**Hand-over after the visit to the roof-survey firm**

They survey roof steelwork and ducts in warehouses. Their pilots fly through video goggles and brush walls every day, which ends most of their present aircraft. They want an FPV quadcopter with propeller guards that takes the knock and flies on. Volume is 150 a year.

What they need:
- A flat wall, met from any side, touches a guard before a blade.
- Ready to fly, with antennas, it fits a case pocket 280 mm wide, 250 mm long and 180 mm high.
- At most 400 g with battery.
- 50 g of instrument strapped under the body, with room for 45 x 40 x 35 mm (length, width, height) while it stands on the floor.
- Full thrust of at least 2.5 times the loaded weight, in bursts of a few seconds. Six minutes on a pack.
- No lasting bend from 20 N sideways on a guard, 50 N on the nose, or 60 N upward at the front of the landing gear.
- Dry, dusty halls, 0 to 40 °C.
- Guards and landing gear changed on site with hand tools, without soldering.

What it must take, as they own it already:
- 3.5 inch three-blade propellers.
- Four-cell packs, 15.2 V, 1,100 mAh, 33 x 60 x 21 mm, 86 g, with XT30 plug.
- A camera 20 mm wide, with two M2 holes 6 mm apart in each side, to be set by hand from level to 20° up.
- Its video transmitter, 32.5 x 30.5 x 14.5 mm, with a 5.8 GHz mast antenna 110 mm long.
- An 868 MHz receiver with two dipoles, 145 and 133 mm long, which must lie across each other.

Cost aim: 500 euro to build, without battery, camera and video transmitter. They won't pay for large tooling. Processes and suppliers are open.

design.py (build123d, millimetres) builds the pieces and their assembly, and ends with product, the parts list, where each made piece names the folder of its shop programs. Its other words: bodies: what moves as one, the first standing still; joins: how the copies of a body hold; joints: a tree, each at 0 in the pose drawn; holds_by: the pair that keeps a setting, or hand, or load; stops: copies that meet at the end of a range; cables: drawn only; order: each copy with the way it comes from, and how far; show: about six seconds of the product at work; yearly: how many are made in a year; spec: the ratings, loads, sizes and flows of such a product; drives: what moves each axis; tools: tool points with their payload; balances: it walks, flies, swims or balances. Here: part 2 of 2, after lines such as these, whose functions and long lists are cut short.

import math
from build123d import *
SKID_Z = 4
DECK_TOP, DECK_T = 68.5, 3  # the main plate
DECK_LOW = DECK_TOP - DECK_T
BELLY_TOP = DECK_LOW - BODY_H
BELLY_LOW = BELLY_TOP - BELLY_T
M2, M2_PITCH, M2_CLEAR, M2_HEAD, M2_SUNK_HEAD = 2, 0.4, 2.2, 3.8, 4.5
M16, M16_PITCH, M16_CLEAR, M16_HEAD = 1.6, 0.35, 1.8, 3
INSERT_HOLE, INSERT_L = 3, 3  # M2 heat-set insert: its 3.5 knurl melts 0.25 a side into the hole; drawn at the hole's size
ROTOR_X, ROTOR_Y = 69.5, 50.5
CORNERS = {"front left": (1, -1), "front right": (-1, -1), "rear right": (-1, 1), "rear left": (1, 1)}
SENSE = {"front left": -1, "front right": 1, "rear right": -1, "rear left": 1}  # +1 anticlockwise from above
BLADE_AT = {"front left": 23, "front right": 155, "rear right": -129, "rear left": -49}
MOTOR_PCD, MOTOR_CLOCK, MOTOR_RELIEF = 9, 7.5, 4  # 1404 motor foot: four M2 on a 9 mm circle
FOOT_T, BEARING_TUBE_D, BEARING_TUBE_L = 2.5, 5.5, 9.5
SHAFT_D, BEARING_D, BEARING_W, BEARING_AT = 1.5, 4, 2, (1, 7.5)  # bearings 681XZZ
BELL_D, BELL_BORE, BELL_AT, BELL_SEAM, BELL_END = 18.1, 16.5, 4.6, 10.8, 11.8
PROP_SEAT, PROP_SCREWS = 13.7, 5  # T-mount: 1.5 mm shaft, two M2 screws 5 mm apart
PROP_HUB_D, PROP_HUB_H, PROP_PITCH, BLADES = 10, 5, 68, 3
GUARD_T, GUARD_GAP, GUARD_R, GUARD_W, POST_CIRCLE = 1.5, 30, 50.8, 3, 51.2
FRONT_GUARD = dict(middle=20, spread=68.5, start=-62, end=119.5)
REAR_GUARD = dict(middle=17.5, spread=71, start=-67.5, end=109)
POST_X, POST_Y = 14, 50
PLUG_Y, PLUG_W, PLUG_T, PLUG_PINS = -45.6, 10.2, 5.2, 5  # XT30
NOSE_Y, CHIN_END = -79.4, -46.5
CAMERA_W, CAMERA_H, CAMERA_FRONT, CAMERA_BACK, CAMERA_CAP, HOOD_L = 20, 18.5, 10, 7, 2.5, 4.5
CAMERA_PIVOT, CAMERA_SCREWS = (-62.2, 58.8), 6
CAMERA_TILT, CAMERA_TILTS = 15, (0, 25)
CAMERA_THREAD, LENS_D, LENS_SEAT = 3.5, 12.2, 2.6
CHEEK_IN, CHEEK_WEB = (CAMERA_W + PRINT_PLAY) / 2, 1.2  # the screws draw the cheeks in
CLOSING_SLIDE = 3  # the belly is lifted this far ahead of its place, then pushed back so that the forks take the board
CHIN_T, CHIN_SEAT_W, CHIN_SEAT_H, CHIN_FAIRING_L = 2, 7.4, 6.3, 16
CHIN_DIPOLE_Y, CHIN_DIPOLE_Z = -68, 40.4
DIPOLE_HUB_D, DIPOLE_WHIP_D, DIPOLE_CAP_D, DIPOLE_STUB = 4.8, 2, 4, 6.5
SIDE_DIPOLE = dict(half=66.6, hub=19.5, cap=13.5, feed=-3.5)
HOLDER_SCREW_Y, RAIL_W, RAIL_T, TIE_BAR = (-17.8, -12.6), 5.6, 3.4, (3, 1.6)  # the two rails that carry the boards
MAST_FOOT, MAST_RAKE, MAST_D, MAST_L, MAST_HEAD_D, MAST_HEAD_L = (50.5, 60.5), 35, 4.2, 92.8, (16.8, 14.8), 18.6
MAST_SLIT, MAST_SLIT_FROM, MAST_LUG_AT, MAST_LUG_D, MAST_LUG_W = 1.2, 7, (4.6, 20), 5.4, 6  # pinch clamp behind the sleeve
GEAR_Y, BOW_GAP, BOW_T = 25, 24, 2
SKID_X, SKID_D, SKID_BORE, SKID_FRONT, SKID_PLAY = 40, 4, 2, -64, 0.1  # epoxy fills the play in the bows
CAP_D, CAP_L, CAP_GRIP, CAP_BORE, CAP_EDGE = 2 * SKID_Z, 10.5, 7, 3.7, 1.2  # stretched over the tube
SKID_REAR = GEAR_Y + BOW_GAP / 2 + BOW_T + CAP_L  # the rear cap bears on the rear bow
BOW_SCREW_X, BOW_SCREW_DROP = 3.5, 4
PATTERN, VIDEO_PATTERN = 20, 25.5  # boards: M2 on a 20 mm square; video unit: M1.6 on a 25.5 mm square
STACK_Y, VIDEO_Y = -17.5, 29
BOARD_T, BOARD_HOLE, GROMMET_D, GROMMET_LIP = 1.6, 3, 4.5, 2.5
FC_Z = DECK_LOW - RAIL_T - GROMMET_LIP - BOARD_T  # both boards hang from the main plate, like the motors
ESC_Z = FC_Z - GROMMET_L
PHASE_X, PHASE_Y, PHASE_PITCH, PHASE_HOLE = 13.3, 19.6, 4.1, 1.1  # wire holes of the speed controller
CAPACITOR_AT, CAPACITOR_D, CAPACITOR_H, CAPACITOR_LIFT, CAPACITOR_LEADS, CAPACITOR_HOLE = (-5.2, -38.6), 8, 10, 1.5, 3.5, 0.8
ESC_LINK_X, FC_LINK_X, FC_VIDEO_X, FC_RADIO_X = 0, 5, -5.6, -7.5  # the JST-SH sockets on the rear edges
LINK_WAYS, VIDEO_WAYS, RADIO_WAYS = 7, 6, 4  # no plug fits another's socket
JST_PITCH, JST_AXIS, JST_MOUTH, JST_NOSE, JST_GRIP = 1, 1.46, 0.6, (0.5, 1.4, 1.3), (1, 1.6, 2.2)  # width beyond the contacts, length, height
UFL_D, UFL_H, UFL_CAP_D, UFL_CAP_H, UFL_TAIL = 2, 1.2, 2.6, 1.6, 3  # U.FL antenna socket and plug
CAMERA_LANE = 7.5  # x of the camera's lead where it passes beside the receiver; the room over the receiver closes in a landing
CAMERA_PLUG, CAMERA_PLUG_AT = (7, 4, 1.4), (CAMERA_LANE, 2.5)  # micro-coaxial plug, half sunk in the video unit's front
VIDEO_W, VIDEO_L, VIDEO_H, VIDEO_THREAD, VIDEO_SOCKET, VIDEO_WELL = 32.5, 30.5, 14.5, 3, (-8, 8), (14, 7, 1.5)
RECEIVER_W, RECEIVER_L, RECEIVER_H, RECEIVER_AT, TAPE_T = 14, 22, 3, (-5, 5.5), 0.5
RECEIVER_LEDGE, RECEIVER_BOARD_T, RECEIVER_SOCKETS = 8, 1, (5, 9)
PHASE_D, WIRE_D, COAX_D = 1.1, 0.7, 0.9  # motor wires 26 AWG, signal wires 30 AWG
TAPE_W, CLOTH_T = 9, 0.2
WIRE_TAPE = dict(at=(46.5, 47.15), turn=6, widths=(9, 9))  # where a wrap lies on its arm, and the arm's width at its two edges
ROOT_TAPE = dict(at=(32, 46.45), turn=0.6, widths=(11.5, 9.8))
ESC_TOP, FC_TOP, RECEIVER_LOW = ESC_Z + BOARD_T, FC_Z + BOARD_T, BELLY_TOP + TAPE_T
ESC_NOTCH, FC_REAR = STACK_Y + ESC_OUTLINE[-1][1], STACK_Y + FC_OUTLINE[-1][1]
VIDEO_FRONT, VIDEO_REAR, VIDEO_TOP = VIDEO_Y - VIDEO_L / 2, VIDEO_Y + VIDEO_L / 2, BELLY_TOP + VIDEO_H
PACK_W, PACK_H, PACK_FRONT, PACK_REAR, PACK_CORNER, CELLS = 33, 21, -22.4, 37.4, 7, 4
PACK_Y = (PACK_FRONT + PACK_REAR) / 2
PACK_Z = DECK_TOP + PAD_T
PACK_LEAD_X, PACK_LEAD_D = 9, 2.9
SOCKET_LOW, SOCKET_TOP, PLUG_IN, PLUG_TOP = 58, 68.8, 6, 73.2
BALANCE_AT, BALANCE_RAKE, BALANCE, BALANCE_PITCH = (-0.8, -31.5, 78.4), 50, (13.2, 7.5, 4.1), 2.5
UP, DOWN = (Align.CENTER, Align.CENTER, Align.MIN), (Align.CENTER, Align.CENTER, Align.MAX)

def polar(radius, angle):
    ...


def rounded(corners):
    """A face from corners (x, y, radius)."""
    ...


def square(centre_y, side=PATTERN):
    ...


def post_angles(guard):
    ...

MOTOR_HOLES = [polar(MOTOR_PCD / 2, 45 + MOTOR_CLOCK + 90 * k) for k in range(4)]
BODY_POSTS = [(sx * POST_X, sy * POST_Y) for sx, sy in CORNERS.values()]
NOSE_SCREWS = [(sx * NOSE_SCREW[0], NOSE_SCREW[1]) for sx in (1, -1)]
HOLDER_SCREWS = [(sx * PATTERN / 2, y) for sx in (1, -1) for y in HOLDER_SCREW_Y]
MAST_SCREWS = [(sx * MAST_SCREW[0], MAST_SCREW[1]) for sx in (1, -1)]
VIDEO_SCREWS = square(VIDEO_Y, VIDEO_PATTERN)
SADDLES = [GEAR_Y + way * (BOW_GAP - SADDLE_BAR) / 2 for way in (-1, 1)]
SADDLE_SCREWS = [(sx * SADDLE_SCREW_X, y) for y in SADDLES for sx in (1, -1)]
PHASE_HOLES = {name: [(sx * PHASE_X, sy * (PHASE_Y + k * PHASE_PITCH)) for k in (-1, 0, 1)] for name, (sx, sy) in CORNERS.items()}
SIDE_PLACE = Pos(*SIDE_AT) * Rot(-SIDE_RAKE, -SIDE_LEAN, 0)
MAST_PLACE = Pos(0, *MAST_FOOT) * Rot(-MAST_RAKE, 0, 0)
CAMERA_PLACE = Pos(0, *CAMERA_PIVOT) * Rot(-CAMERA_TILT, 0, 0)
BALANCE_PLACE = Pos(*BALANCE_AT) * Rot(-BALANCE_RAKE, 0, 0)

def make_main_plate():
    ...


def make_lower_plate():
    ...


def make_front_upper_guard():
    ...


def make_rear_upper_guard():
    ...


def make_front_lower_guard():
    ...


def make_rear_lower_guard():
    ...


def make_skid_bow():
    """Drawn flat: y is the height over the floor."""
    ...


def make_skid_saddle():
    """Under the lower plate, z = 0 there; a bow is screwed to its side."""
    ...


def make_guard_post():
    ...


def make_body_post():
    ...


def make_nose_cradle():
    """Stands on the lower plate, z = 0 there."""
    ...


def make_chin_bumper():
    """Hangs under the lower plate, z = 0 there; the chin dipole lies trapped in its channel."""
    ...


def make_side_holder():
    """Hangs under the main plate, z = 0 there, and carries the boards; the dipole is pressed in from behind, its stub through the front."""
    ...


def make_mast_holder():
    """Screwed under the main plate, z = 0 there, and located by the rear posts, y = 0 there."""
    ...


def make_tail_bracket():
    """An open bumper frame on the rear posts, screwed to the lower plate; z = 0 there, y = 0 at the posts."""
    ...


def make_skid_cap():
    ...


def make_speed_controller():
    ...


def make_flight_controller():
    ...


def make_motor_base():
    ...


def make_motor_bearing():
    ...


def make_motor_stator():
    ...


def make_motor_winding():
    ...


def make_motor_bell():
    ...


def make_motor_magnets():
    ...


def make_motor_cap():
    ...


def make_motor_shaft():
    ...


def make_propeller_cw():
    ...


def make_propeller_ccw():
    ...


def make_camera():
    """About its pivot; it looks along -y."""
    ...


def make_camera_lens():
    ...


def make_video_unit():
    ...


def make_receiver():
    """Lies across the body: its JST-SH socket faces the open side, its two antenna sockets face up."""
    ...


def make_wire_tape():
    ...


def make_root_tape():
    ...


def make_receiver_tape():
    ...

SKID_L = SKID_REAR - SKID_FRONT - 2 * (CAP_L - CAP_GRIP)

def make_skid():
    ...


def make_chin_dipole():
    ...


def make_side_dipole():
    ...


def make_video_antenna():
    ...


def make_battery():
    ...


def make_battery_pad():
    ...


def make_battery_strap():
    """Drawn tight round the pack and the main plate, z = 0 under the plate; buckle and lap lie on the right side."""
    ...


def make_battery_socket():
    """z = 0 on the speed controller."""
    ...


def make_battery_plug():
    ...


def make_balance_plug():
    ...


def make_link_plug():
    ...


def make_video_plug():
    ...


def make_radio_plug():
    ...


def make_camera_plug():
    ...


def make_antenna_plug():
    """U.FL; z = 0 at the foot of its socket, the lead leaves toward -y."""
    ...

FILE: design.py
def make_capacitor():
    with BuildPart() as capacitor:
        with Locations((0, 0, CAPACITOR_LIFT)):
            Cylinder(CAPACITOR_D / 2, CAPACITOR_H, align=UP)
        fillet(capacitor.edges().filter_by(GeomType.CIRCLE), 0.5)
        with Locations((0, 0, CAPACITOR_LIFT + 1.6)):
            Torus(CAPACITOR_D / 2 + 0.2, 0.5, mode=Mode.SUBTRACT)
        with Locations((0, 0, -BOARD_T - 0.6)):
            with GridLocations(0, CAPACITOR_LEADS, 1, 2):
                Cylinder(0.3, BOARD_T + CAPACITOR_LIFT + 1, align=UP)
    return capacitor.part


def make_grommet():
    """z = 0 under its board."""
    with BuildPart() as grommet:
        with BuildSketch(Plane.XZ):
            bore, neck, lip = M2 / 2 + 0.05, BOARD_HOLE / 2, GROMMET_D / 2
            add(rounded([(bore, -GROMMET_LIP, 0), (lip - 0.5, -GROMMET_LIP, 0.3), (lip, 0, 0), (neck, 0, 0), (neck, BOARD_T, 0), (lip, BOARD_T, 0),
                         (lip - 0.5, BOARD_T + GROMMET_LIP, 0.3), (bore, BOARD_T + GROMMET_LIP, 0)]))
        revolve(axis=Axis.Z)
    return grommet.part


# ---- standard parts

def cap_screw(length, d=M2, head=M2_HEAD):
    with BuildPart() as screw:
        Cylinder(head / 2, d, align=UP)
        chamfer(screw.edges().group_by(Axis.Z)[-1], d / 10)
        Cylinder(d / 2, length, align=DOWN)
        chamfer(screw.edges().group_by(Axis.Z)[0], 0.12 * d)
        with BuildSketch(Plane.XY.offset(d)):
            RegularPolygon(0.75, 6, major_radius=False)
        extrude(amount=-0.55 * d, mode=Mode.SUBTRACT)
    return screw.part


def make_countersunk_screw():
    with BuildPart() as screw:
        Cone(M2 / 2, M2_SUNK_HEAD / 2 - 0.01, 1.24, align=DOWN)
        Cylinder(M2 / 2, 6, align=DOWN)
        chamfer(screw.edges().group_by(Axis.Z)[0], 0.2)
        with BuildSketch():
            RegularPolygon(0.65, 6, major_radius=False)
        extrude(amount=-0.8, mode=Mode.SUBTRACT)
    return screw.part


def make_nut():
    with BuildPart() as nut:
        Cylinder(2.31, 1.6, align=UP)
        chamfer(nut.edges().filter_by(GeomType.CIRCLE), 0.28)
        with BuildSketch():
            RegularPolygon(2, 6, major_radius=False)
        extrude(amount=1.6, mode=Mode.INTERSECT)
        Hole(M2 / 2)
    return nut.part


def make_insert():
    with BuildPart() as insert:
        Cylinder(INSERT_HOLE / 2, INSERT_L, align=DOWN)
        Hole(M2 / 2)
    return insert.part


# ---- places

OVER = Rot(180, 0, 0)


def guard_of(sy):
    return FRONT_GUARD if sy < 0 else REAR_GUARD


def guard_place(sx, sy, z):
    return Pos(sx * ROTOR_X, sy * ROTOR_Y, z) * Rot(0 if sy > 0 else 180, 0 if sx > 0 else 180, 0)


def foot_place(name):
    sx, sy = CORNERS[name]
    return Pos(sx * ROTOR_X, sy * ROTOR_Y, DECK_LOW) * Rot(0, 0, (0 if sx > 0 else 180) + sx * sy * MOTOR_CLOCK)


def rotor_place(name):
    sx, sy = CORNERS[name]
    return Pos(sx * ROTOR_X, sy * ROTOR_Y, DECK_LOW) * Rot(0, 0, BLADE_AT[name])


def tape_place(tape, sx, sy):
    x, y = tape["at"]
    return Pos(sx * x, sy * y, DECK_LOW) * Rot(0, 0, (0 if sx > 0 else 180) + sx * sy * tape["turn"])


GUARD_POSTS = [(sx * (ROTOR_X + x), sy * (ROTOR_Y + y)) for sx, sy in CORNERS.values() for x, y in (polar(POST_CIRCLE, a) for a in post_angles(guard_of(sy)))]
MOTOR_SCREWS = [(sx * (ROTOR_X + x), sy * (ROTOR_Y + y)) for sx, sy in CORNERS.values() for x, y in MOTOR_HOLES]
GUARD_LOW = DECK_TOP - GUARD_GAP - GUARD_T
BOW_SCREWS = [Pos(sx * BOW_SCREW_X, GEAR_Y + sy * (BOW_GAP / 2 + BOW_T), BELLY_LOW - BOW_SCREW_DROP) * Rot(-sy * 90, 0, 0) for sx, sy in CORNERS.values()]
MAST_CLAMP = [MAST_PLACE * Pos(side * MAST_LUG_W / 2, *MAST_LUG_AT) * Rot(0, side * 90, 0) for side in (1, -1)]
LINK_PLUGS = [Pos(ESC_LINK_X, ESC_NOTCH - JST_MOUTH, ESC_TOP + JST_AXIS), Pos(FC_LINK_X, FC_REAR - JST_MOUTH, FC_TOP + JST_AXIS)]
VIDEO_PLUGS = [Pos(FC_VIDEO_X, FC_REAR - JST_MOUTH, FC_TOP + JST_AXIS), Pos(0, VIDEO_Y, BELLY_TOP) * Pos(-VIDEO_W / 2, *VIDEO_SOCKET) * Rot(0, 0, 90)]
RADIO_PLUGS = [Pos(FC_RADIO_X, FC_REAR - JST_MOUTH, FC_Z - JST_AXIS) * Rot(0, 180, 0),
               Pos(*RECEIVER_AT, RECEIVER_LOW) * Pos(-RECEIVER_L / 2, 0, RECEIVER_H / 2) * Rot(0, 0, 90)]
ANTENNA_PLUGS = [*(Pos(*RECEIVER_AT, RECEIVER_LOW) * Pos(x, 0, RECEIVER_BOARD_T) for x in RECEIVER_SOCKETS),
                 Pos(0, VIDEO_REAR - VIDEO_WELL[1] / 2, VIDEO_TOP - VIDEO_WELL[2]) * Rot(0, 0, 135)]
CAMERA_PLUG_PLACE = Pos(CAMERA_PLUG_AT[0], VIDEO_FRONT, BELLY_TOP + CAMERA_PLUG_AT[1])

if __name__ == "__main__":
    screw4, screw5, screw6, screw7, screw8, screw16 = (cap_screw(length) for length in (4, 5, 6, 7, 8, 16))
    front_upper, rear_upper, front_lower, rear_lower = make_front_upper_guard(), make_rear_upper_guard(), make_front_lower_guard(), make_rear_lower_guard()
    guard_post, body_post, bow, skid, skid_cap = make_guard_post(), make_body_post(), make_skid_bow(), make_skid(), make_skid_cap()
    base, bearing, stator, winding = make_motor_base(), make_motor_bearing(), make_motor_stator(), make_motor_winding()
    bell, magnets, cap, shaft = make_motor_bell(), make_motor_magnets(), make_motor_cap(), make_motor_shaft()
    prop_cw, prop_ccw, wire_tape, root_tape = make_propeller_cw(), make_propeller_ccw(), make_wire_tape(), make_root_tape()
    link_plug, video_plug, radio_plug, antenna_plug = make_link_plug(), make_video_plug(), make_radio_plug(), make_antenna_plug()
    insert, grommet, sunk_screw, video_screw = make_insert(), make_grommet(), make_countersunk_screw(), cap_screw(4, M16, M16_HEAD)
    saddle = make_skid_saddle()
    assembly = Compound(children=[
        Pos(0, 0, DECK_LOW) * make_main_plate(),  # Main plate-1
        Pos(0, 0, BELLY_LOW) * make_lower_plate(),  # Lower plate-1
        *[Pos(x, y, BELLY_TOP) * body_post for x, y in BODY_POSTS],  # Body post
        *[Pos(x, y, DECK_TOP) * screw8 for x, y in BODY_POSTS],  # Deck screw
        *[Pos(x, y, BELLY_LOW - CHIN_T) * OVER * screw8 for x, y in BODY_POSTS[:2] + NOSE_SCREWS],  # Chin screw
        *[Pos(x, y, BELLY_LOW) * OVER * screw6 for x, y in BODY_POSTS[2:]],  # Tail screw
        *[guard_place(sx, -1, DECK_TOP + GUARD_T / 2) * front_upper for sx in (1, -1)],  # Front upper guard
        *[guard_place(sx, 1, DECK_TOP + GUARD_T / 2) * rear_upper for sx in (-1, 1)],  # Rear upper guard
        *[guard_place(sx, -1, GUARD_LOW + GUARD_T / 2) * front_lower for sx in (1, -1)],  # Front lower guard
        *[guard_place(sx, 1, GUARD_LOW + GUARD_T / 2) * rear_lower for sx in (-1, 1)],  # Rear lower guard
        *[Pos(x, y, DECK_TOP - GUARD_GAP) * guard_post for x, y in GUARD_POSTS],  # Guard post
        *[Pos(x, y, DECK_TOP + GUARD_T) * screw5 for x, y in GUARD_POSTS],  # Guard screw
        *[Pos(x, y, GUARD_LOW) * OVER * screw5 for x, y in GUARD_POSTS],  # Guard screw
        *[Pos(x, y, DECK_TOP + GUARD_T) * screw7 for x, y in MOTOR_SCREWS],  # Motor screw
        *[foot_place(name) * base for name in CORNERS],  # Motor base
        *[foot_place(name) * Pos(0, 0, -z) * bearing for name in CORNERS for z in BEARING_AT],  # Motor bearing
        *[foot_place(name) * stator for name in CORNERS],  # Motor stator
        *[foot_place(name) * winding for name in CORNERS],  # Motor winding
        *[rotor_place(name) * bell for name in CORNERS],  # Motor bell
        *[rotor_place(name) * magnets for name in CORNERS],  # Motor magnets
        *[rotor_place(name) * cap for name in CORNERS],  # Motor cap
        *[rotor_place(name) * shaft for name in CORNERS],  # Motor shaft
        *[rotor_place(name) * Pos(0, 0, -PROP_SEAT) * prop_cw for name in CORNERS if SENSE[name] < 0],  # Propeller CW
        *[rotor_place(name) * Pos(0, 0, -PROP_SEAT) * prop_ccw for name in CORNERS if SENSE[name] > 0],  # Propeller CCW
        *[rotor_place(name) * Pos(0, side * PROP_SCREWS / 2, -PROP_SEAT - PROP_HUB_H) * OVER * screw8 for name in CORNERS for side in (1, -1)],  # Propeller screw
        Pos(0, 0, BELLY_TOP) * make_nose_cradle(),  # Nose cradle-1
        Pos(0, 0, BELLY_LOW) * make_chin_bumper(),  # Chin bumper-1
        *[Pos(x, y, BELLY_TOP) * OVER * insert for x, y in NOSE_SCREWS],  # Insert
        CAMERA_PLACE * make_camera(),  # Camera-1
        CAMERA_PLACE * Pos(0, LENS_SEAT - CAMERA_FRONT, -CAMERA_SCREWS / 2) * Rot(90, 0, 0) * make_camera_lens(),  # Camera lens-1
        *[CAMERA_PLACE * Pos(side * (CHEEK_IN + CHEEK_WEB), 0, z) * Rot(0, side * 90, 0) * screw4 for side in (1, -1) for z in (0, -CAMERA_SCREWS)],  # Camera screw
        Pos(0, CHIN_DIPOLE_Y, CHIN_DIPOLE_Z) * Rot(0, 0, 180) * Rot(0, 90, 0) * make_chin_dipole(),  # Chin dipole-1
        SIDE_PLACE * make_side_dipole(),  # Side dipole-1
        Pos(0, 0, DECK_LOW) * make_side_holder(),  # Side holder-1
        *[Pos(x, y, DECK_LOW) * insert for x, y in HOLDER_SCREWS],  # Insert
        *[Pos(x, y, DECK_LOW - RAIL_T) * OVER * insert for x, y in square(STACK_Y)],  # Insert
        *[Pos(x, y, DECK_TOP) * sunk_screw for x, y in HOLDER_SCREWS],  # Holder screw
        Pos(0, POST_Y, DECK_LOW) * make_mast_holder(),  # Mast holder-1
        *[Pos(x, y, DECK_LOW) * insert for x, y in MAST_SCREWS],  # Insert
        *[Pos(x, y, DECK_TOP) * screw6 for x, y in MAST_SCREWS],  # Mast screw
        MAST_PLACE * make_video_antenna(),  # Video antenna-1
        MAST_CLAMP[0] * screw8,  # Clamp screw-1
        MAST_CLAMP[1] * make_nut(),  # Clamp nut-1
        Pos(0, POST_Y, BELLY_TOP) * make_tail_bracket(),  # Tail bracket-1
        Pos(0, POST_Y, BELLY_TOP) * OVER * insert,  # Insert-13
        Pos(0, POST_Y, BELLY_LOW) * OVER * screw5,  # Bracket screw-1
        *[tape_place(WIRE_TAPE, sx, sy) * wire_tape for sx, sy in CORNERS.values()],  # Wire tape
        *[tape_place(ROOT_TAPE, sx, sy) * root_tape for sx, sy in CORNERS.values()],  # Root tape
        *[Pos(0, y, BELLY_LOW) * saddle for y in SADDLES],  # Skid saddle
        *[Pos(x, y, BELLY_TOP) * sunk_screw for x, y in SADDLE_SCREWS],  # Saddle screw
        *[Pos(0, GEAR_Y + way * BOW_GAP / 2, 0) * Rot(90, 0, 0) * Rot(0, 90 + way * 90, 0) * bow for way in (-1, 1)],  # Skid bow
        *[place * screw6 for place in BOW_SCREWS],  # Bow screw
        *[Pos(side * SKID_X, SKID_REAR - CAP_L + CAP_GRIP, SKID_Z) * Rot(90, 0, 0) * skid for side in (1, -1)],  # Skid
        *[Pos(sx * SKID_X, SKID_FRONT + CAP_L if sy < 0 else SKID_REAR - CAP_L, SKID_Z) * Rot(-sy * 90, 0, 0) * skid_cap for sx, sy in CORNERS.values()],  # Skid cap
        Pos(0, VIDEO_Y, BELLY_TOP) * make_video_unit(),  # Video unit-1
        *[Pos(x, y, BELLY_LOW) * OVER * video_screw for x, y in VIDEO_SCREWS],  # Video screw
        *[Pos(x, y, ESC_Z - GROMMET_LIP) * OVER * screw16 for x, y in square(STACK_Y)],  # Stack screw
        *[Pos(x, y, z) * grommet for z in (ESC_Z, FC_Z) for x, y in square(STACK_Y)],  # Grommet
        Pos(0, STACK_Y, ESC_Z) * make_speed_controller(),  # Speed controller-1
        Pos(0, STACK_Y, FC_Z) * make_flight_controller(),  # Flight controller-1
        *[place * link_plug for place in LINK_PLUGS],  # Link plug
        *[place * video_plug for place in VIDEO_PLUGS],  # Video plug
        *[place * radio_plug for place in RADIO_PLUGS],  # Radio plug
        *[place * antenna_plug for place in ANTENNA_PLUGS],  # Antenna plug
        CAMERA_PLUG_PLACE * make_camera_plug(),  # Camera plug-1
        Pos(0, PLUG_Y, ESC_TOP) * make_battery_socket(),  # Battery socket-1
        Pos(*CAPACITOR_AT, ESC_TOP) * make_capacitor(),  # Capacitor-1
        Pos(*RECEIVER_AT, BELLY_TOP) * make_receiver_tape(),  # Receiver tape-1
        Pos(*RECEIVER_AT, RECEIVER_LOW) * make_receiver(),  # Receiver-1
        Pos(0, PACK_Y, DECK_TOP) * make_battery_pad(),  # Battery pad-1
        Pos(0, 0, PACK_Z) * make_battery(),  # Battery-1
        Pos(0, PACK_Y, DECK_LOW) * make_battery_strap(),  # Battery strap-1
        Pos(0, PLUG_Y, SOCKET_TOP) * make_battery_plug(),  # Battery plug-1
        BALANCE_PLACE * make_balance_plug(),  # Balance plug-1
    ])


def copies(piece, *numbers):
    return [f"{piece}-{n}" for n in numbers]


def span(piece, first, last):
    return copies(piece, *range(first, last + 1))


def tapped(start, end, d=M2, pitch=M2_PITCH):
    return {"male": False, "d": d, "pitch": pitch, "from": list(start), "to": list(end)}


def put(names, way=None, travel=30, **more):
    step = {"put": [names] if isinstance(names, str) else names, **more}
    return {**step, "from": list(way), "travel": travel} if way else step


def way_of(place, local):
    return list((place * Pos(*local)).position - place.position)


def on(place, *local):
    return tuple((place * Pos(*local)).position)


def lead(d, colour, *stations):
    """A cable on the frame through (point, direction) stations; a third item names another body."""
    return {"d": d, "finish": colour + " plastic", "through": [[s[2] if len(s) > 2 else "frame", list(s[0]), list(s[1])] for s in stations]}


def phase_leads(name):
    # three wires from a motor, through the two wraps on its arm, into their holes in the speed controller
    (sx, sy), place, z = CORNERS[name], foot_place(name), DECK_LOW - PHASE_D / 2 - 0.15
    leads = []
    for k, (x, y) in zip((-1, 0, 1), PHASE_HOLES[name]):
        apart, y = k * (PHASE_D + 0.1), y + STACK_Y
        run = [(on(place, 2 - MOTOR_PCD, sx * sy * apart, z - DECK_LOW), way_of(place, MINUS_X))]
        for tape in (tape_place(WIRE_TAPE, sx, sy), tape_place(ROOT_TAPE, sx, sy)):
            run += [(on(tape, end * TAPE_W / 2, sx * sy * apart, z - DECK_LOW), way_of(tape, MINUS_X)) for end in (1, -1)]
        if sy < 0:
            run += [((sx * (PHASE_X + 5), y, z - 0.5), (-sx, 0, -0.3))]
        else:
            side = sx * (PHASE_X - apart)
            run += [((side, 32, z), MINUS_Y), ((side, 21, z - 1 - apart / 2), (0, -1, -0.2)), ((sx * PHASE_X, y + 5, z - 3.5 - 1.3 * k), (0, -1, -0.3))]
        leads.append(lead(PHASE_D, "black", *run, ((x, y, ESC_TOP + 2), MINUS_Z), ((x, y, ESC_TOP), MINUS_Z)))
    return leads


def link_wires(plugs, ways, colours, *between):
    """Wires side by side, each between like contacts of two plugs, through stations (point, direction, the way across the wires)."""
    wires, (first, second) = [], plugs
    for k, colour in enumerate(colours):
        x = ((ways - 1) / 2 - k) * JST_PITCH
        wires.append(lead(WIRE_D, colour, *((on(first, x, y, 0), way_of(first, Y)) for y in (-JST_NOSE[1], JST_GRIP[1])),
                          *((Vector(point) + Vector(across) * x, way) for point, way, across in between),
                          *((on(second, x, y, 0), way_of(second, MINUS_Y)) for y in (JST_GRIP[1], -JST_NOSE[1]))))
    return wires


def into(plug):
    """The last station of an antenna lead."""
    return on(plug, 0, -UFL_TAIL, UFL_CAP_H - 0.6), way_of(plug, Y)


X, Y, Z = (1, 0, 0), (0, 1, 0), (0, 0, 1)
MINUS_X, MINUS_Y, MINUS_Z = (-1, 0, 0), (0, -1, 0), (0, 0, -1)
THRUST, KNOCK, LANDING, PACK_JOLT = 4, 20, 30, 55  # newtons: one rotor at its peak; a guard against a wall; a skid's toe after a 10 cm drop; the pack in a crash
ROTORS = {name: k + 1 for k, name in enumerate(CORNERS)}
PROPELLER = dict(zip(CORNERS, ["Propeller CW-1", "Propeller CCW-1", "Propeller CW-2", "Propeller CCW-2"]))
MOTOR = "brushless outrunner motor 1404, 2750 KV, 0.35 ohm, 17.4 V 10 A, shaft 1.5"
LOCKED = "set with liquid thread locker"
PATCHED = "with nylon patch to DIN 267-28"  # beside polycarbonate and ABS, which the liquid cracks
CAMERA = "digital FPV camera, 20 mm wide, with lens"
PACK = "lithium polymer flight pack 4S 15.2 V 1100 mAh 60 C, with XT30 plug and balance plug"
PLATE = {"material": "aluminium 7075-T6", "finish": "black anodised"}
PLATED = {"material": "steel", "finish": "nickel"}  # the cap screws
RED = {"material": "PA12", "finish": "#e5343f plastic"}


def motor_parts(n):
    return [f"Motor {part}-{n}" for part in ("base", "stator", "winding", "bell", "magnets", "cap", "shaft")] + span("Motor bearing", 2 * n - 1, 2 * n)


product = {
    "name": "Guarded 3.5 inch FPV pusher quadcopter",
    "yearly": 150,
    "pieces": {
        "Main plate": {"folder": "main_plate", **PLATE},
        "Lower plate": {"folder": "lower_plate", **PLATE},
        "Front upper guard": {"folder": "front_upper_guard", **PLATE},
        "Rear upper guard": {"folder": "rear_upper_guard", **PLATE},
        "Front lower guard": {"folder": "front_lower_guard", **PLATE},
        "Rear lower guard": {"folder": "rear_lower_guard", **PLATE},
        "Skid bow": {"folder": "skid_bow", **PLATE},
        "Skid saddle": {"folder": "skid_saddle", "material": "aluminium 6061-T6", "finish": "black anodised"},

        "Guard post": {"folder": "guard_post", "material": "aluminium 6061-T6", "finish": "#c22530 anodised aluminium"},
        "Body post": {"folder": "body_post", "material": "aluminium 6061-T6", "finish": "black anodised"},
        "Nose cradle": {"folder": "nose_cradle", **RED},
        "Chin bumper": {"folder": "chin_bumper", **RED},
        "Side holder": {"folder": "side_holder", **RED},
        "Mast holder": {"folder": "mast_holder", **RED},
        "Tail bracket": {"folder": "tail_bracket", **RED},
        "Skid cap": {"folder": "skid_cap", "material": "silicone", "finish": "#e5343f rubber"},
        "Speed controller": {"folder": "speed_controller", "material": "FR4"},
        "Flight controller": {"folder": "flight_controller", "material": "FR4"},
        "Motor base": {"bought": MOTOR, "material": "aluminium 7075", "finish": "black anodised", "grams": 0.8,
                       "threads": [tapped((x, y, 0), (x, y, -FOOT_T)) for x, y in (polar(MOTOR_PCD / 2, 45 + 90 * k) for k in range(4))]},
        "Motor bearing": {"bought": MOTOR, "material": "bearing steel", "finish": "steel", "grams": 0.13},
        "Motor stator": {"bought": MOTOR, "material": "electrical steel", "finish": "#14803a paint", "grams": 2.4},
        "Motor winding": {"bought": MOTOR, "material": "copper", "finish": "#b89a5e paint", "grams": 1.6},
        "Motor bell": {"bought": MOTOR, "material": "steel", "finish": "#4688c7 paint", "grams": 2},
        "Motor magnets": {"bought": MOTOR, "material": "neodymium", "finish": "nickel", "grams": 1.3},
        "Motor cap": {"bought": MOTOR, "material": "aluminium 7075", "finish": "#c22530 anodised aluminium", "grams": 0.7,
                      "threads": [tapped((0, y, -PROP_SEAT), (0, y, -BELL_SEAM)) for y in (PROP_SCREWS / 2, -PROP_SCREWS / 2)]},
        "Motor shaft": {"bought": MOTOR, "material": "stainless steel", "finish": "steel", "grams": 0.26},
        "Propeller CW": {"bought": "propeller 3.5 x 2.7 inch, three blades, T-mount, clockwise", "material": "PC", "finish": "clear", "grams": 1.7},
        "Propeller CCW": {"bought": "propeller 3.5 x 2.7 inch, three blades, T-mount, anticlockwise", "material": "PC", "finish": "clear", "grams": 1.7},
        "Camera": {"bought": CAMERA, "material": "aluminium", "finish": "#262626 paint", "grams": 7.5,
                   "threads": [tapped((side * CAMERA_W / 2, 0, z), (side * (CAMERA_W / 2 - CAMERA_THREAD), 0, z)) for side in (1, -1) for z in (0, -CAMERA_SCREWS)]},
        "Camera lens": {"bought": CAMERA, "material": "glass", "finish": "#15171c plastic", "grams": 0.8},
        "Video unit": {"bought": "digital video transmitter 5.8 GHz in aluminium case, M1.6 on a 25.5 mm square, 7.4 to 26.4 V 11 W", "material": "aluminium", "finish": "#45474b anodised aluminium", "grams": 28,
                       "threads": [tapped((x, y, 0), (x, y, VIDEO_THREAD), M16, M16_PITCH) for x, y in square(0, VIDEO_PATTERN)]},
        "Video antenna": {"bought": "5.8 GHz video antenna, 110 mm mast, U.FL lead", "material": "ABS", "finish": "black plastic", "grams": 4},
        "Receiver": {"bought": "868 MHz diversity radio receiver 5 V 0.1 A, sleeved, JST-SH and two U.FL sockets", "material": "FR4", "finish": "black plastic", "grams": 1.8},
        "Receiver tape": {"bought": "double-sided foam tape 12 x 20 x 0.5", "material": "foam", "finish": "grey rubber", "grams": 0.1},
        **{name: {"bought": "cloth harness tape, 9 wide, wound twice round", "material": "fabric", "finish": "black plastic", "grams": 0.06} for name in ("Wire tape", "Root tape")},
        # 700 MPa in bending on 5.9 mm3 bears 60 N at the toe, and springs back
        "Skid": {"bought": f"roll-wrapped carbon fibre tube 4 x 2, cut to {SKID_L:.1f}, ends chamfered", "material": "carbon fibre", "finish": "black plastic", "grams": 1.55},
        "Chin dipole": {"bought": "868 MHz T dipole antenna, 145 mm, U.FL lead", "material": "TPE", "finish": "black rubber", "grams": 3.4},
        "Side dipole": {"bought": "868 MHz T dipole antenna, 133 mm, U.FL lead", "material": "TPE", "finish": "black rubber", "grams": 3.2},
        "Battery": {"bought": PACK, "material": "lithium polymer", "finish": "#b9a6c6 plastic", "grams": 86},
        "Battery plug": {"bought": "XT30U-F plug 15 A, 30 A peak, on the pack's leads", "material": "PA6", "finish": "#f0c535 plastic", "grams": 0.9},
        "Balance plug": {"bought": "JST-XH balance plug, five ways, 2.5 mm pitch, on the pack's leads", "material": "PA6", "finish": "white plastic", "grams": 0.5},
        "Battery pad": {"bought": "self-adhesive non-slip rubber pad 28 x 58 x 1", "material": "rubber", "finish": "black rubber", "grams": 1.7},
        "Battery strap": {"bought": "rubber-faced hook-and-loop battery strap 10 x 150 with buckle", "material": "fabric", "finish": "#b4a9c2 plastic", "grams": 1.1},
        "Battery socket": {"bought": "XT30U-M connector, 15 A, 30 A peak, on two sleeved copper legs", "material": "PA6", "finish": "#e8b820 plastic", "grams": 1.4},
        **{name + " plug": {"bought": f"JST-SH plug, {ways} ways, 1 mm pitch, crimped on its wires", "material": "PA6", "finish": "white plastic", "grams": 0.05}
           for name, ways in dict(Link=LINK_WAYS, Video=VIDEO_WAYS, Radio=RADIO_WAYS).items()},
        "Antenna plug": {"bought": "U.FL plug, on its antenna's lead", "material": "brass", "finish": "brass", "grams": 0.04},
        "Camera plug": {"bought": "micro-coaxial plug, keyed, on the camera's lead", "material": "stainless steel", "finish": "steel", "grams": 0.1},
        "Capacitor": {"bought": "polymer capacitor 220 uF 35 V, 3 A ripple, 8 x 10", "material": "aluminium", "finish": "#b8901c plastic", "grams": 0.8},
        "Grommet": {"bought": "silicone board grommet M2, 8 long", "material": "silicone", "finish": "red rubber", "grams": 0.07},  # drawn squeezed to 6.6
        "Clamp nut": {"bought": "ISO4032 M2"},
        "Insert": {"bought": "INSERT M2x3"},
        **{name + " screw": {"bought": f"ISO10642 M2x6, {LOCKED}"} for name in ("Holder", "Saddle")},
        "Video screw": {"bought": f"ISO4762 M1.6x4, {LOCKED}", **PLATED},
        "Motor screw": {"bought": f"socket cap screw M2, 7 long, threaded to the head, {LOCKED}", **PLATED,
                        "threads": [{**tapped((0, 0, 0), (0, 0, -7)), "male": True}]},
        # these go in dry; the patch lies on the last 3 mm, which run in the motor's cap or the clamp's nut
        **{name + " screw": {"bought": f"ISO4762 M2x8, {PATCHED}", **PLATED} for name in ("Propeller", "Clamp")},
        **{name + " screw": {"bought": f"ISO4762 M2x{length}, {LOCKED}", **PLATED} for name, length in dict(
            Deck=8, Chin=8, Tail=6, Guard=5, Camera=4, Bow=6, Stack=16, Mast=6, Bracket=5).items()},
    },
    "bodies": {
        "frame": ["Main plate-1"],
        **{name + " rotor": [f"Motor {part}-{n}" for part in ("bell", "magnets", "cap", "shaft")] + [PROPELLER[name]] + span("Propeller screw", 2 * n - 1, 2 * n)
           for name, n in ROTORS.items()},
        "camera": ["Camera-1", "Camera lens-1"] + span("Camera screw", 1, 4),
    },
    "joins": [
        # the inserts are knurled and melted in
        *[[insert, host, "press"] for host, first, last in (("Nose cradle-1", 1, 2), ("Side holder-1", 3, 10), ("Mast holder-1", 11, 12), ("Tail bracket-1", 13, 13))
          for insert in span("Insert", first, last)],
        *[[f"Skid cap-{cap}", f"Skid-{skid}", "press"] for cap, skid in ((1, 1), (2, 2), (3, 2), (4, 1))],
        # toughened two-part epoxy, on the sanded tube and the degreased holes; the gear is changed as one, by its four bow screws
        *[[skid, bow, "glue"] for skid in span("Skid", 1, 2) for bow in span("Skid bow", 1, 2)],
        *[[f"Grommet-{n}", "Speed controller-1" if n <= 4 else "Flight controller-1", "snap"] for n in range(1, 9)],
        ["Battery socket-1", "Speed controller-1", "solder"],
        ["Capacitor-1", "Speed controller-1", "solder"],
        ["Camera lens-1", "Camera-1", "glue"],  # part of the camera as it is sold
        ["Side dipole-1", "Side holder-1", "snap"],
        *[[plug, unit, "snap"] for plug, unit in zip(span("Antenna plug", 1, 3), ("Receiver-1", "Receiver-1", "Video unit-1"))],
        ["Video antenna-1", "Mast holder-1", "clamp"],
        *[[tape, "Main plate-1", "glue"] for tape in span("Wire tape", 1, 4) + span("Root tape", 1, 4)],
        ["Receiver tape-1", "Lower plate-1", "glue"],
        ["Receiver-1", "Receiver tape-1", "glue"],
        ["Battery pad-1", "Main plate-1", "glue"],
        *[["Battery strap-1", copy, "tie"] for copy in ("Battery-1", "Main plate-1")],
        ["Battery plug-1", "Battery socket-1", "press"],  # sprung contacts, pulled apart by hand; the link plugs hold likewise
    ],
    "joints": [
        *[{"name": name, "type": "hinge", "on": "frame", "moves": name + " rotor", "at": [sx * ROTOR_X, sy * ROTOR_Y, DECK_LOW - BEARING_TUBE_L / 2], "axis": list(Z)}
          for name, (sx, sy) in CORNERS.items()],
        {"name": "camera tilt", "type": "hinge", "on": "frame", "moves": "camera", "at": [0, *CAMERA_PIVOT], "axis": list(MINUS_X),
         "range": [tilt - CAMERA_TILT for tilt in CAMERA_TILTS], "holds_by": ["Camera screw-2", "Nose cradle-1"]},
    ],
    "stops": [{"joint": "camera tilt", "at": tilt - CAMERA_TILT, "between": ["Camera screw-2", "Nose cradle-1"]} for tilt in CAMERA_TILTS],
    # 2750 rpm/V is 3.5 mN m an ampere. At the peak the propeller takes 0.034 N m and 10 A at 28,000 rpm and 14 V, and gives 4 N; the winding loses 35 W, for seconds.
    # The rated torque is 5.8 A and 12 W, in the propeller's draught. Hover takes 12,600 rpm, 2.3 A and 2 W a motor.
    # The speed controller's own circuit cuts a channel at about 10.5 A (12 A stalled), and lower as the pack's current rises:
    # all four together get 7.2 to 7.9 A each, about 3 N a rotor or 3.7 times the weight, and the plug never more than 30 A.
    "drives": [{"joint": name, "by": [f"Motor stator-{n}", f"Motor magnets-{n}"], "rated": 0.02, "peak": 0.034, "speed": 168000, "brake": False} for name, n in ROTORS.items()],
    "tools": [{"on": "Lower plate-1", "at": [0, 0, BELLY_LOW], "payload_kg": 0.05}],
    "balances": True,
    # Rails:
    #   VBAT 15.2 V (17.4 full), 4 A in hover and 30 A at most: pack, red and black leads, XT30, shunt, speed controller.
    #   As is usual, the flight pack has no fuse or cut-off of its own: the flight controller watches its voltage and current, the charger each cell.
    #   3.3 V 0.15 A: step-down converter on the speed controller, for its four processors and five current amplifiers.
    #   5 V 0.25 A and 3.3 V 0.15 A: converter and regulator on the flight controller, fed with VBAT by the seven-way link behind a 2 A fuse;
    #   the link also carries the four throttle signals and the current reading, 50 mV an ampere.
    # Each motor: three half bridges and a shunt with its amplifier on the speed controller, three phase wires soldered to its edge pads;
    #   no brake or encoder, position from the idle phase by three comparators.
    # Video unit: VBAT 0.7 A and a serial line from the flight controller by five wires. It feeds the camera by a coaxial bundle.
    # Receiver: 5 V and a serial line by four wires. Antennas: a coaxial lead each. Gyro, barometer and a USB-C socket with its TVS array lie on the flight controller.
    # No soldered wire joins the belly to the main plate: two plugs at the open right side and the side dipole's clip part them.
    # Stop: the radio's disarm switch or failsafe; pulling the XT30 cuts all power. The firmware is not part of this design.
    "cables": [
        *[lead(PACK_LEAD_D, colour, ((side * PACK_LEAD_X, PACK_FRONT + 0.5, PACK_Z + PACK_H - 1.2), (0, -1, 0.5)),
               ((x, PLUG_Y + 6, PLUG_TOP + 14.5), (-side * 0.2, -0.7, -0.7)), ((side * PLUG_PINS / 2, PLUG_Y, PLUG_TOP - 2.5), MINUS_Z))
          for side, colour, x in ((1, "red", 5.8), (-1, "black", -2.2))],
        *[lead(0.9, "red" if k else "black", (((k - 2) * 1.5, PACK_FRONT, PACK_Z + 0.5), MINUS_Y),
               (on(BALANCE_PLACE, (k - 2) * BALANCE_PITCH, BALANCE[1] / 2, 0), way_of(BALANCE_PLACE, MINUS_Y))) for k in range(CELLS + 1)],
        *[wire for name in CORNERS for wire in phase_leads(name)],
        *link_wires(LINK_PLUGS, LINK_WAYS, ("red", "black", "white", "yellow", "green", "blue", "grey"), ((FC_LINK_X / 2, ESC_NOTCH + 4, FC_Z), Z, X)),
        *link_wires(VIDEO_PLUGS, VIDEO_WAYS, ("red", "black", "white", "grey", "black"), ((FC_VIDEO_X, VIDEO_FRONT, VIDEO_TOP + 1.5), Y, X),
                    ((-VIDEO_W / 2, VIDEO_Y + VIDEO_SOCKET[0], VIDEO_TOP + 1), MINUS_X, Y), ((-VIDEO_W / 2 - 5, VIDEO_Y + VIDEO_SOCKET[0], VIDEO_TOP - 3), MINUS_Z, Y)),
        *link_wires(RADIO_PLUGS, RADIO_WAYS, ("black", "red", "white", "yellow"), ((FC_RADIO_X, 6, ESC_TOP + 3), Y, MINUS_X),
                    ((-14, 11.3, ESC_TOP + 1.5), MINUS_X, Z), ((-22, 8, ESC_Z - 1.5), MINUS_Z, Y)),
        lead(1.8, "black", (on(CAMERA_PLACE, 0, CAMERA_BACK + CAMERA_CAP, -7), way_of(CAMERA_PLACE, Y), "camera"), ((2, -40, BELLY_TOP + 1.5), Y),  # slack for the tilt
             ((3, -12, BELLY_TOP + 1), Y), ((CAMERA_LANE, -1, BELLY_TOP + 1), Y), (on(CAMERA_PLUG_PLACE, 0, -CAMERA_PLUG[1] / 2, 0), Y)),
        lead(COAX_D, "black", ((0, CHIN_DIPOLE_Y + DIPOLE_STUB, CHIN_DIPOLE_Z), Y), ((0, -54.5, BELLY_TOP - 0.5), (0, 1, 1)), ((-2, -46, BELLY_TOP + 1), Y),
             ((-1, -13, BELLY_TOP + 1), Y), into(ANTENNA_PLUGS[0])),
        lead(COAX_D, "black", (on(SIDE_PLACE, 0, -DIPOLE_STUB, SIDE_DIPOLE["feed"]), way_of(SIDE_PLACE, MINUS_Y)), ((21.5, -29, DECK_LOW - 4), (-0.5, -0.3, -1)),
             ((17.5, -26, ESC_Z - 1), (-0.4, 0.6, -1)), ((10, -17, BELLY_TOP + 1.2), (-1, 1, 0)), ((4, -8, BELLY_TOP + 2.5), Y), into(ANTENNA_PLUGS[1])),
        lead(1.1, "black", (on(MAST_PLACE, 0, 0, 1.5), way_of(MAST_PLACE, MINUS_Z)), (on(MAST_PLACE, 0, 0, -4.5), way_of(MAST_PLACE, MINUS_Z)),
             ((4.5, VIDEO_REAR + 1.8, VIDEO_TOP - 7.5), X), ((9, VIDEO_REAR + 2.6, VIDEO_TOP - 3.5), Z), into(ANTENNA_PLUGS[2])),
    ],
    "order": [
        put("Main plate-1"),
        # two screws are dropped in as pins and keep a guard in place; one hand then offers the motor, the other drives them
        *[step for n, guard in zip(ROTORS.values(), span("Front upper guard", 1, 2) + span("Rear upper guard", 1, 2)) for step in (
            put(guard, Z), put(copies("Motor screw", 4 * n - 3, 4 * n - 1), Z), put(motor_parts(n), MINUS_Z), put(copies("Motor screw", 4 * n - 2, 4 * n), Z))],
        put(span("Wire tape", 1, 4) + span("Root tape", 1, 4), in_place="wound"),
        {"group": "holder", "steps": [put("Side holder-1"), put(span("Insert", 3, 6), Z, 15), put(span("Insert", 7, 10), MINUS_Z, 15)]},
        put("@holder", MINUS_Z),
        put(span("Holder screw", 1, 4), Z),
        {"group": "flight board", "steps": [put("Flight controller-1"), put(span("Grommet", 5, 8), Z, 15), put(["Link plug-2", "Video plug-1", "Radio plug-1"], Y, 10)]},
        {"group": "speed board", "steps": [put("Speed controller-1"), put("Battery socket-1", Z), put("Capacitor-1", Z), put(span("Grommet", 1, 4), Z, 15)]},
        put("@flight board", MINUS_Z),
        put("@speed board", MINUS_Z),
        put(span("Stack screw", 1, 4), MINUS_Z),  # the plate lies on its back: the motor wires are now soldered on the board's open face
        put("Link plug-1", Y, 10),
        {"group": "nose", "steps": [put("Nose cradle-1"), put(span("Insert", 1, 2), MINUS_Z, 15), put(["Camera-1", "Camera lens-1"], Z),
                                    put(span("Camera screw", 1, 2), X, 15), put(span("Camera screw", 3, 4), MINUS_X, 15)]},
        {"group": "chin", "steps": [put("Chin bumper-1"), put("Chin dipole-1", Z)]},
        {"group": "tail", "steps": [put("Tail bracket-1"), put("Insert-13", MINUS_Z, 15)]},
        {"group": "mast", "steps": [put("Mast holder-1"), put(span("Insert", 11, 12), Z, 15), put("Video antenna-1", way_of(MAST_PLACE, Z), 45),
                                    put("Clamp screw-1", X, 15), put("Clamp nut-1", MINUS_X, 15)]},
        {"group": "belly", "steps": [
            put("Lower plate-1"), put(span("Skid saddle", 1, 2), MINUS_Z), put(span("Saddle screw", 1, 4), Z),
            put("Video unit-1", Z), put(span("Video screw", 1, 4), MINUS_Z), put("Receiver tape-1", Z), put("Receiver-1", Z),
            put(span("Body post", 1, 4), Z), put(span("Tail screw", 1, 2), MINUS_Z), put("@nose", Z), put("@chin", MINUS_Z), put(span("Chin screw", 1, 4), MINUS_Z),
            put("@tail", Z), put("Bracket screw-1", MINUS_Z), put("@mast", Z),
            put("Camera plug-1", path=[[0, -3, 0], [0, 0, 25]]), put(span("Antenna plug", 1, 3), Z, 15),  # the belly is still open from above; the side dipole hangs on its lead
            put("Skid bow-1", MINUS_Y, 10), put("Skid bow-2", MINUS_Z, 50), put(span("Bow screw", 1, 2), MINUS_Y, 15), put(span("Bow screw", 3, 4), Y, 15)]},
        put("@belly", path=[[0, -CLOSING_SLIDE, 0], [0, 0, -130]]),
        put(span("Deck screw", 1, 4) + span("Mast screw", 1, 2), Z),
        put(["Video plug-2", "Radio plug-2"], MINUS_X, 15),
        put("Side dipole-1", way_of(SIDE_PLACE, Y), 15),
        put(span("Guard post", 1, 12), MINUS_Z, 50),
        put(span("Guard screw", 1, 12), Z),
        put(span("Front lower guard", 1, 2) + span("Rear lower guard", 1, 2), MINUS_Z, 50),
        put(span("Guard screw", 13, 24), MINUS_Z, 50),
        {"group": "left skid", "steps": [put("Skid-1"), put("Skid cap-4", Y, 15)]},
        {"group": "right skid", "steps": [put("Skid-2"), put("Skid cap-3", Y, 15)]},
        put("@left skid", Y, 110),
        put("@right skid", Y, 110),
        put(span("Skid cap", 1, 2), MINUS_Y, 15),
        *[put(PROPELLER[name], path=[[0, 0, -22], [sx * 110, 0, 0]]) for name, (sx, _) in CORNERS.items()],  # in between guard and skid
        put(span("Propeller screw", 1, 8), MINUS_Z, 50),
        put("Battery pad-1", Z),
        put(["Battery-1", "Balance plug-1"], Z, 80),
        put("Battery strap-1", in_place="tied"),
        put("Battery plug-1", Z),
    ],
    "show": [
        {"move": {"camera tilt": CAMERA_TILTS[0] - CAMERA_TILT}, "seconds": 0.7},
        {"move": {"camera tilt": CAMERA_TILTS[1] - CAMERA_TILT}, "seconds": 0.8},
        {"move": {name: 360 * SENSE[name] for name in CORNERS}, "seconds": 1.5},
        {"move": {name: 2880 * SENSE[name] for name in CORNERS}, "seconds": 3, "steady": True},
    ],
    "spec": {
        "grams": 290,
        "volts": 15.2,
        "loads": [
            *[{"on": f"Motor base-{n}", "newtons": THRUST, "way": list(Z), "at": on(foot_place(name), 0, 0, 0)} for name, n in ROTORS.items()],
            {"on": "Front lower guard-1", "newtons": KNOCK, "way": list(MINUS_X), "at": [*GUARD_POSTS[1], GUARD_LOW]},
            {"on": "Front upper guard-2", "newtons": KNOCK, "way": list(Y), "at": [*GUARD_POSTS[5], DECK_TOP + GUARD_T]},
            {"on": "Nose cradle-1", "newtons": 50, "way": list(Y), "at": [0, NOSE_Y, BELLY_TOP + 1]},
            {"on": "Video antenna-1", "newtons": 5, "way": list(Y), "at": on(MAST_PLACE, 0, 0, MAST_L)},
            *[{"on": f"Skid cap-{n}", "newtons": LANDING, "way": list(Z), "at": [side * SKID_X, SKID_FRONT + CAP_GRIP, 0]} for n, side in ((1, 1), (2, -1))],
            {"on": "Battery-1", "newtons": PACK_JOLT, "way": list(X), "at": [0, PACK_Y, PACK_Z + PACK_H / 2]},
            {"on": "Battery plug-1", "newtons": 30, "way": list(MINUS_Z), "at": [0, PLUG_Y, PLUG_TOP]},
        ],
    },
}
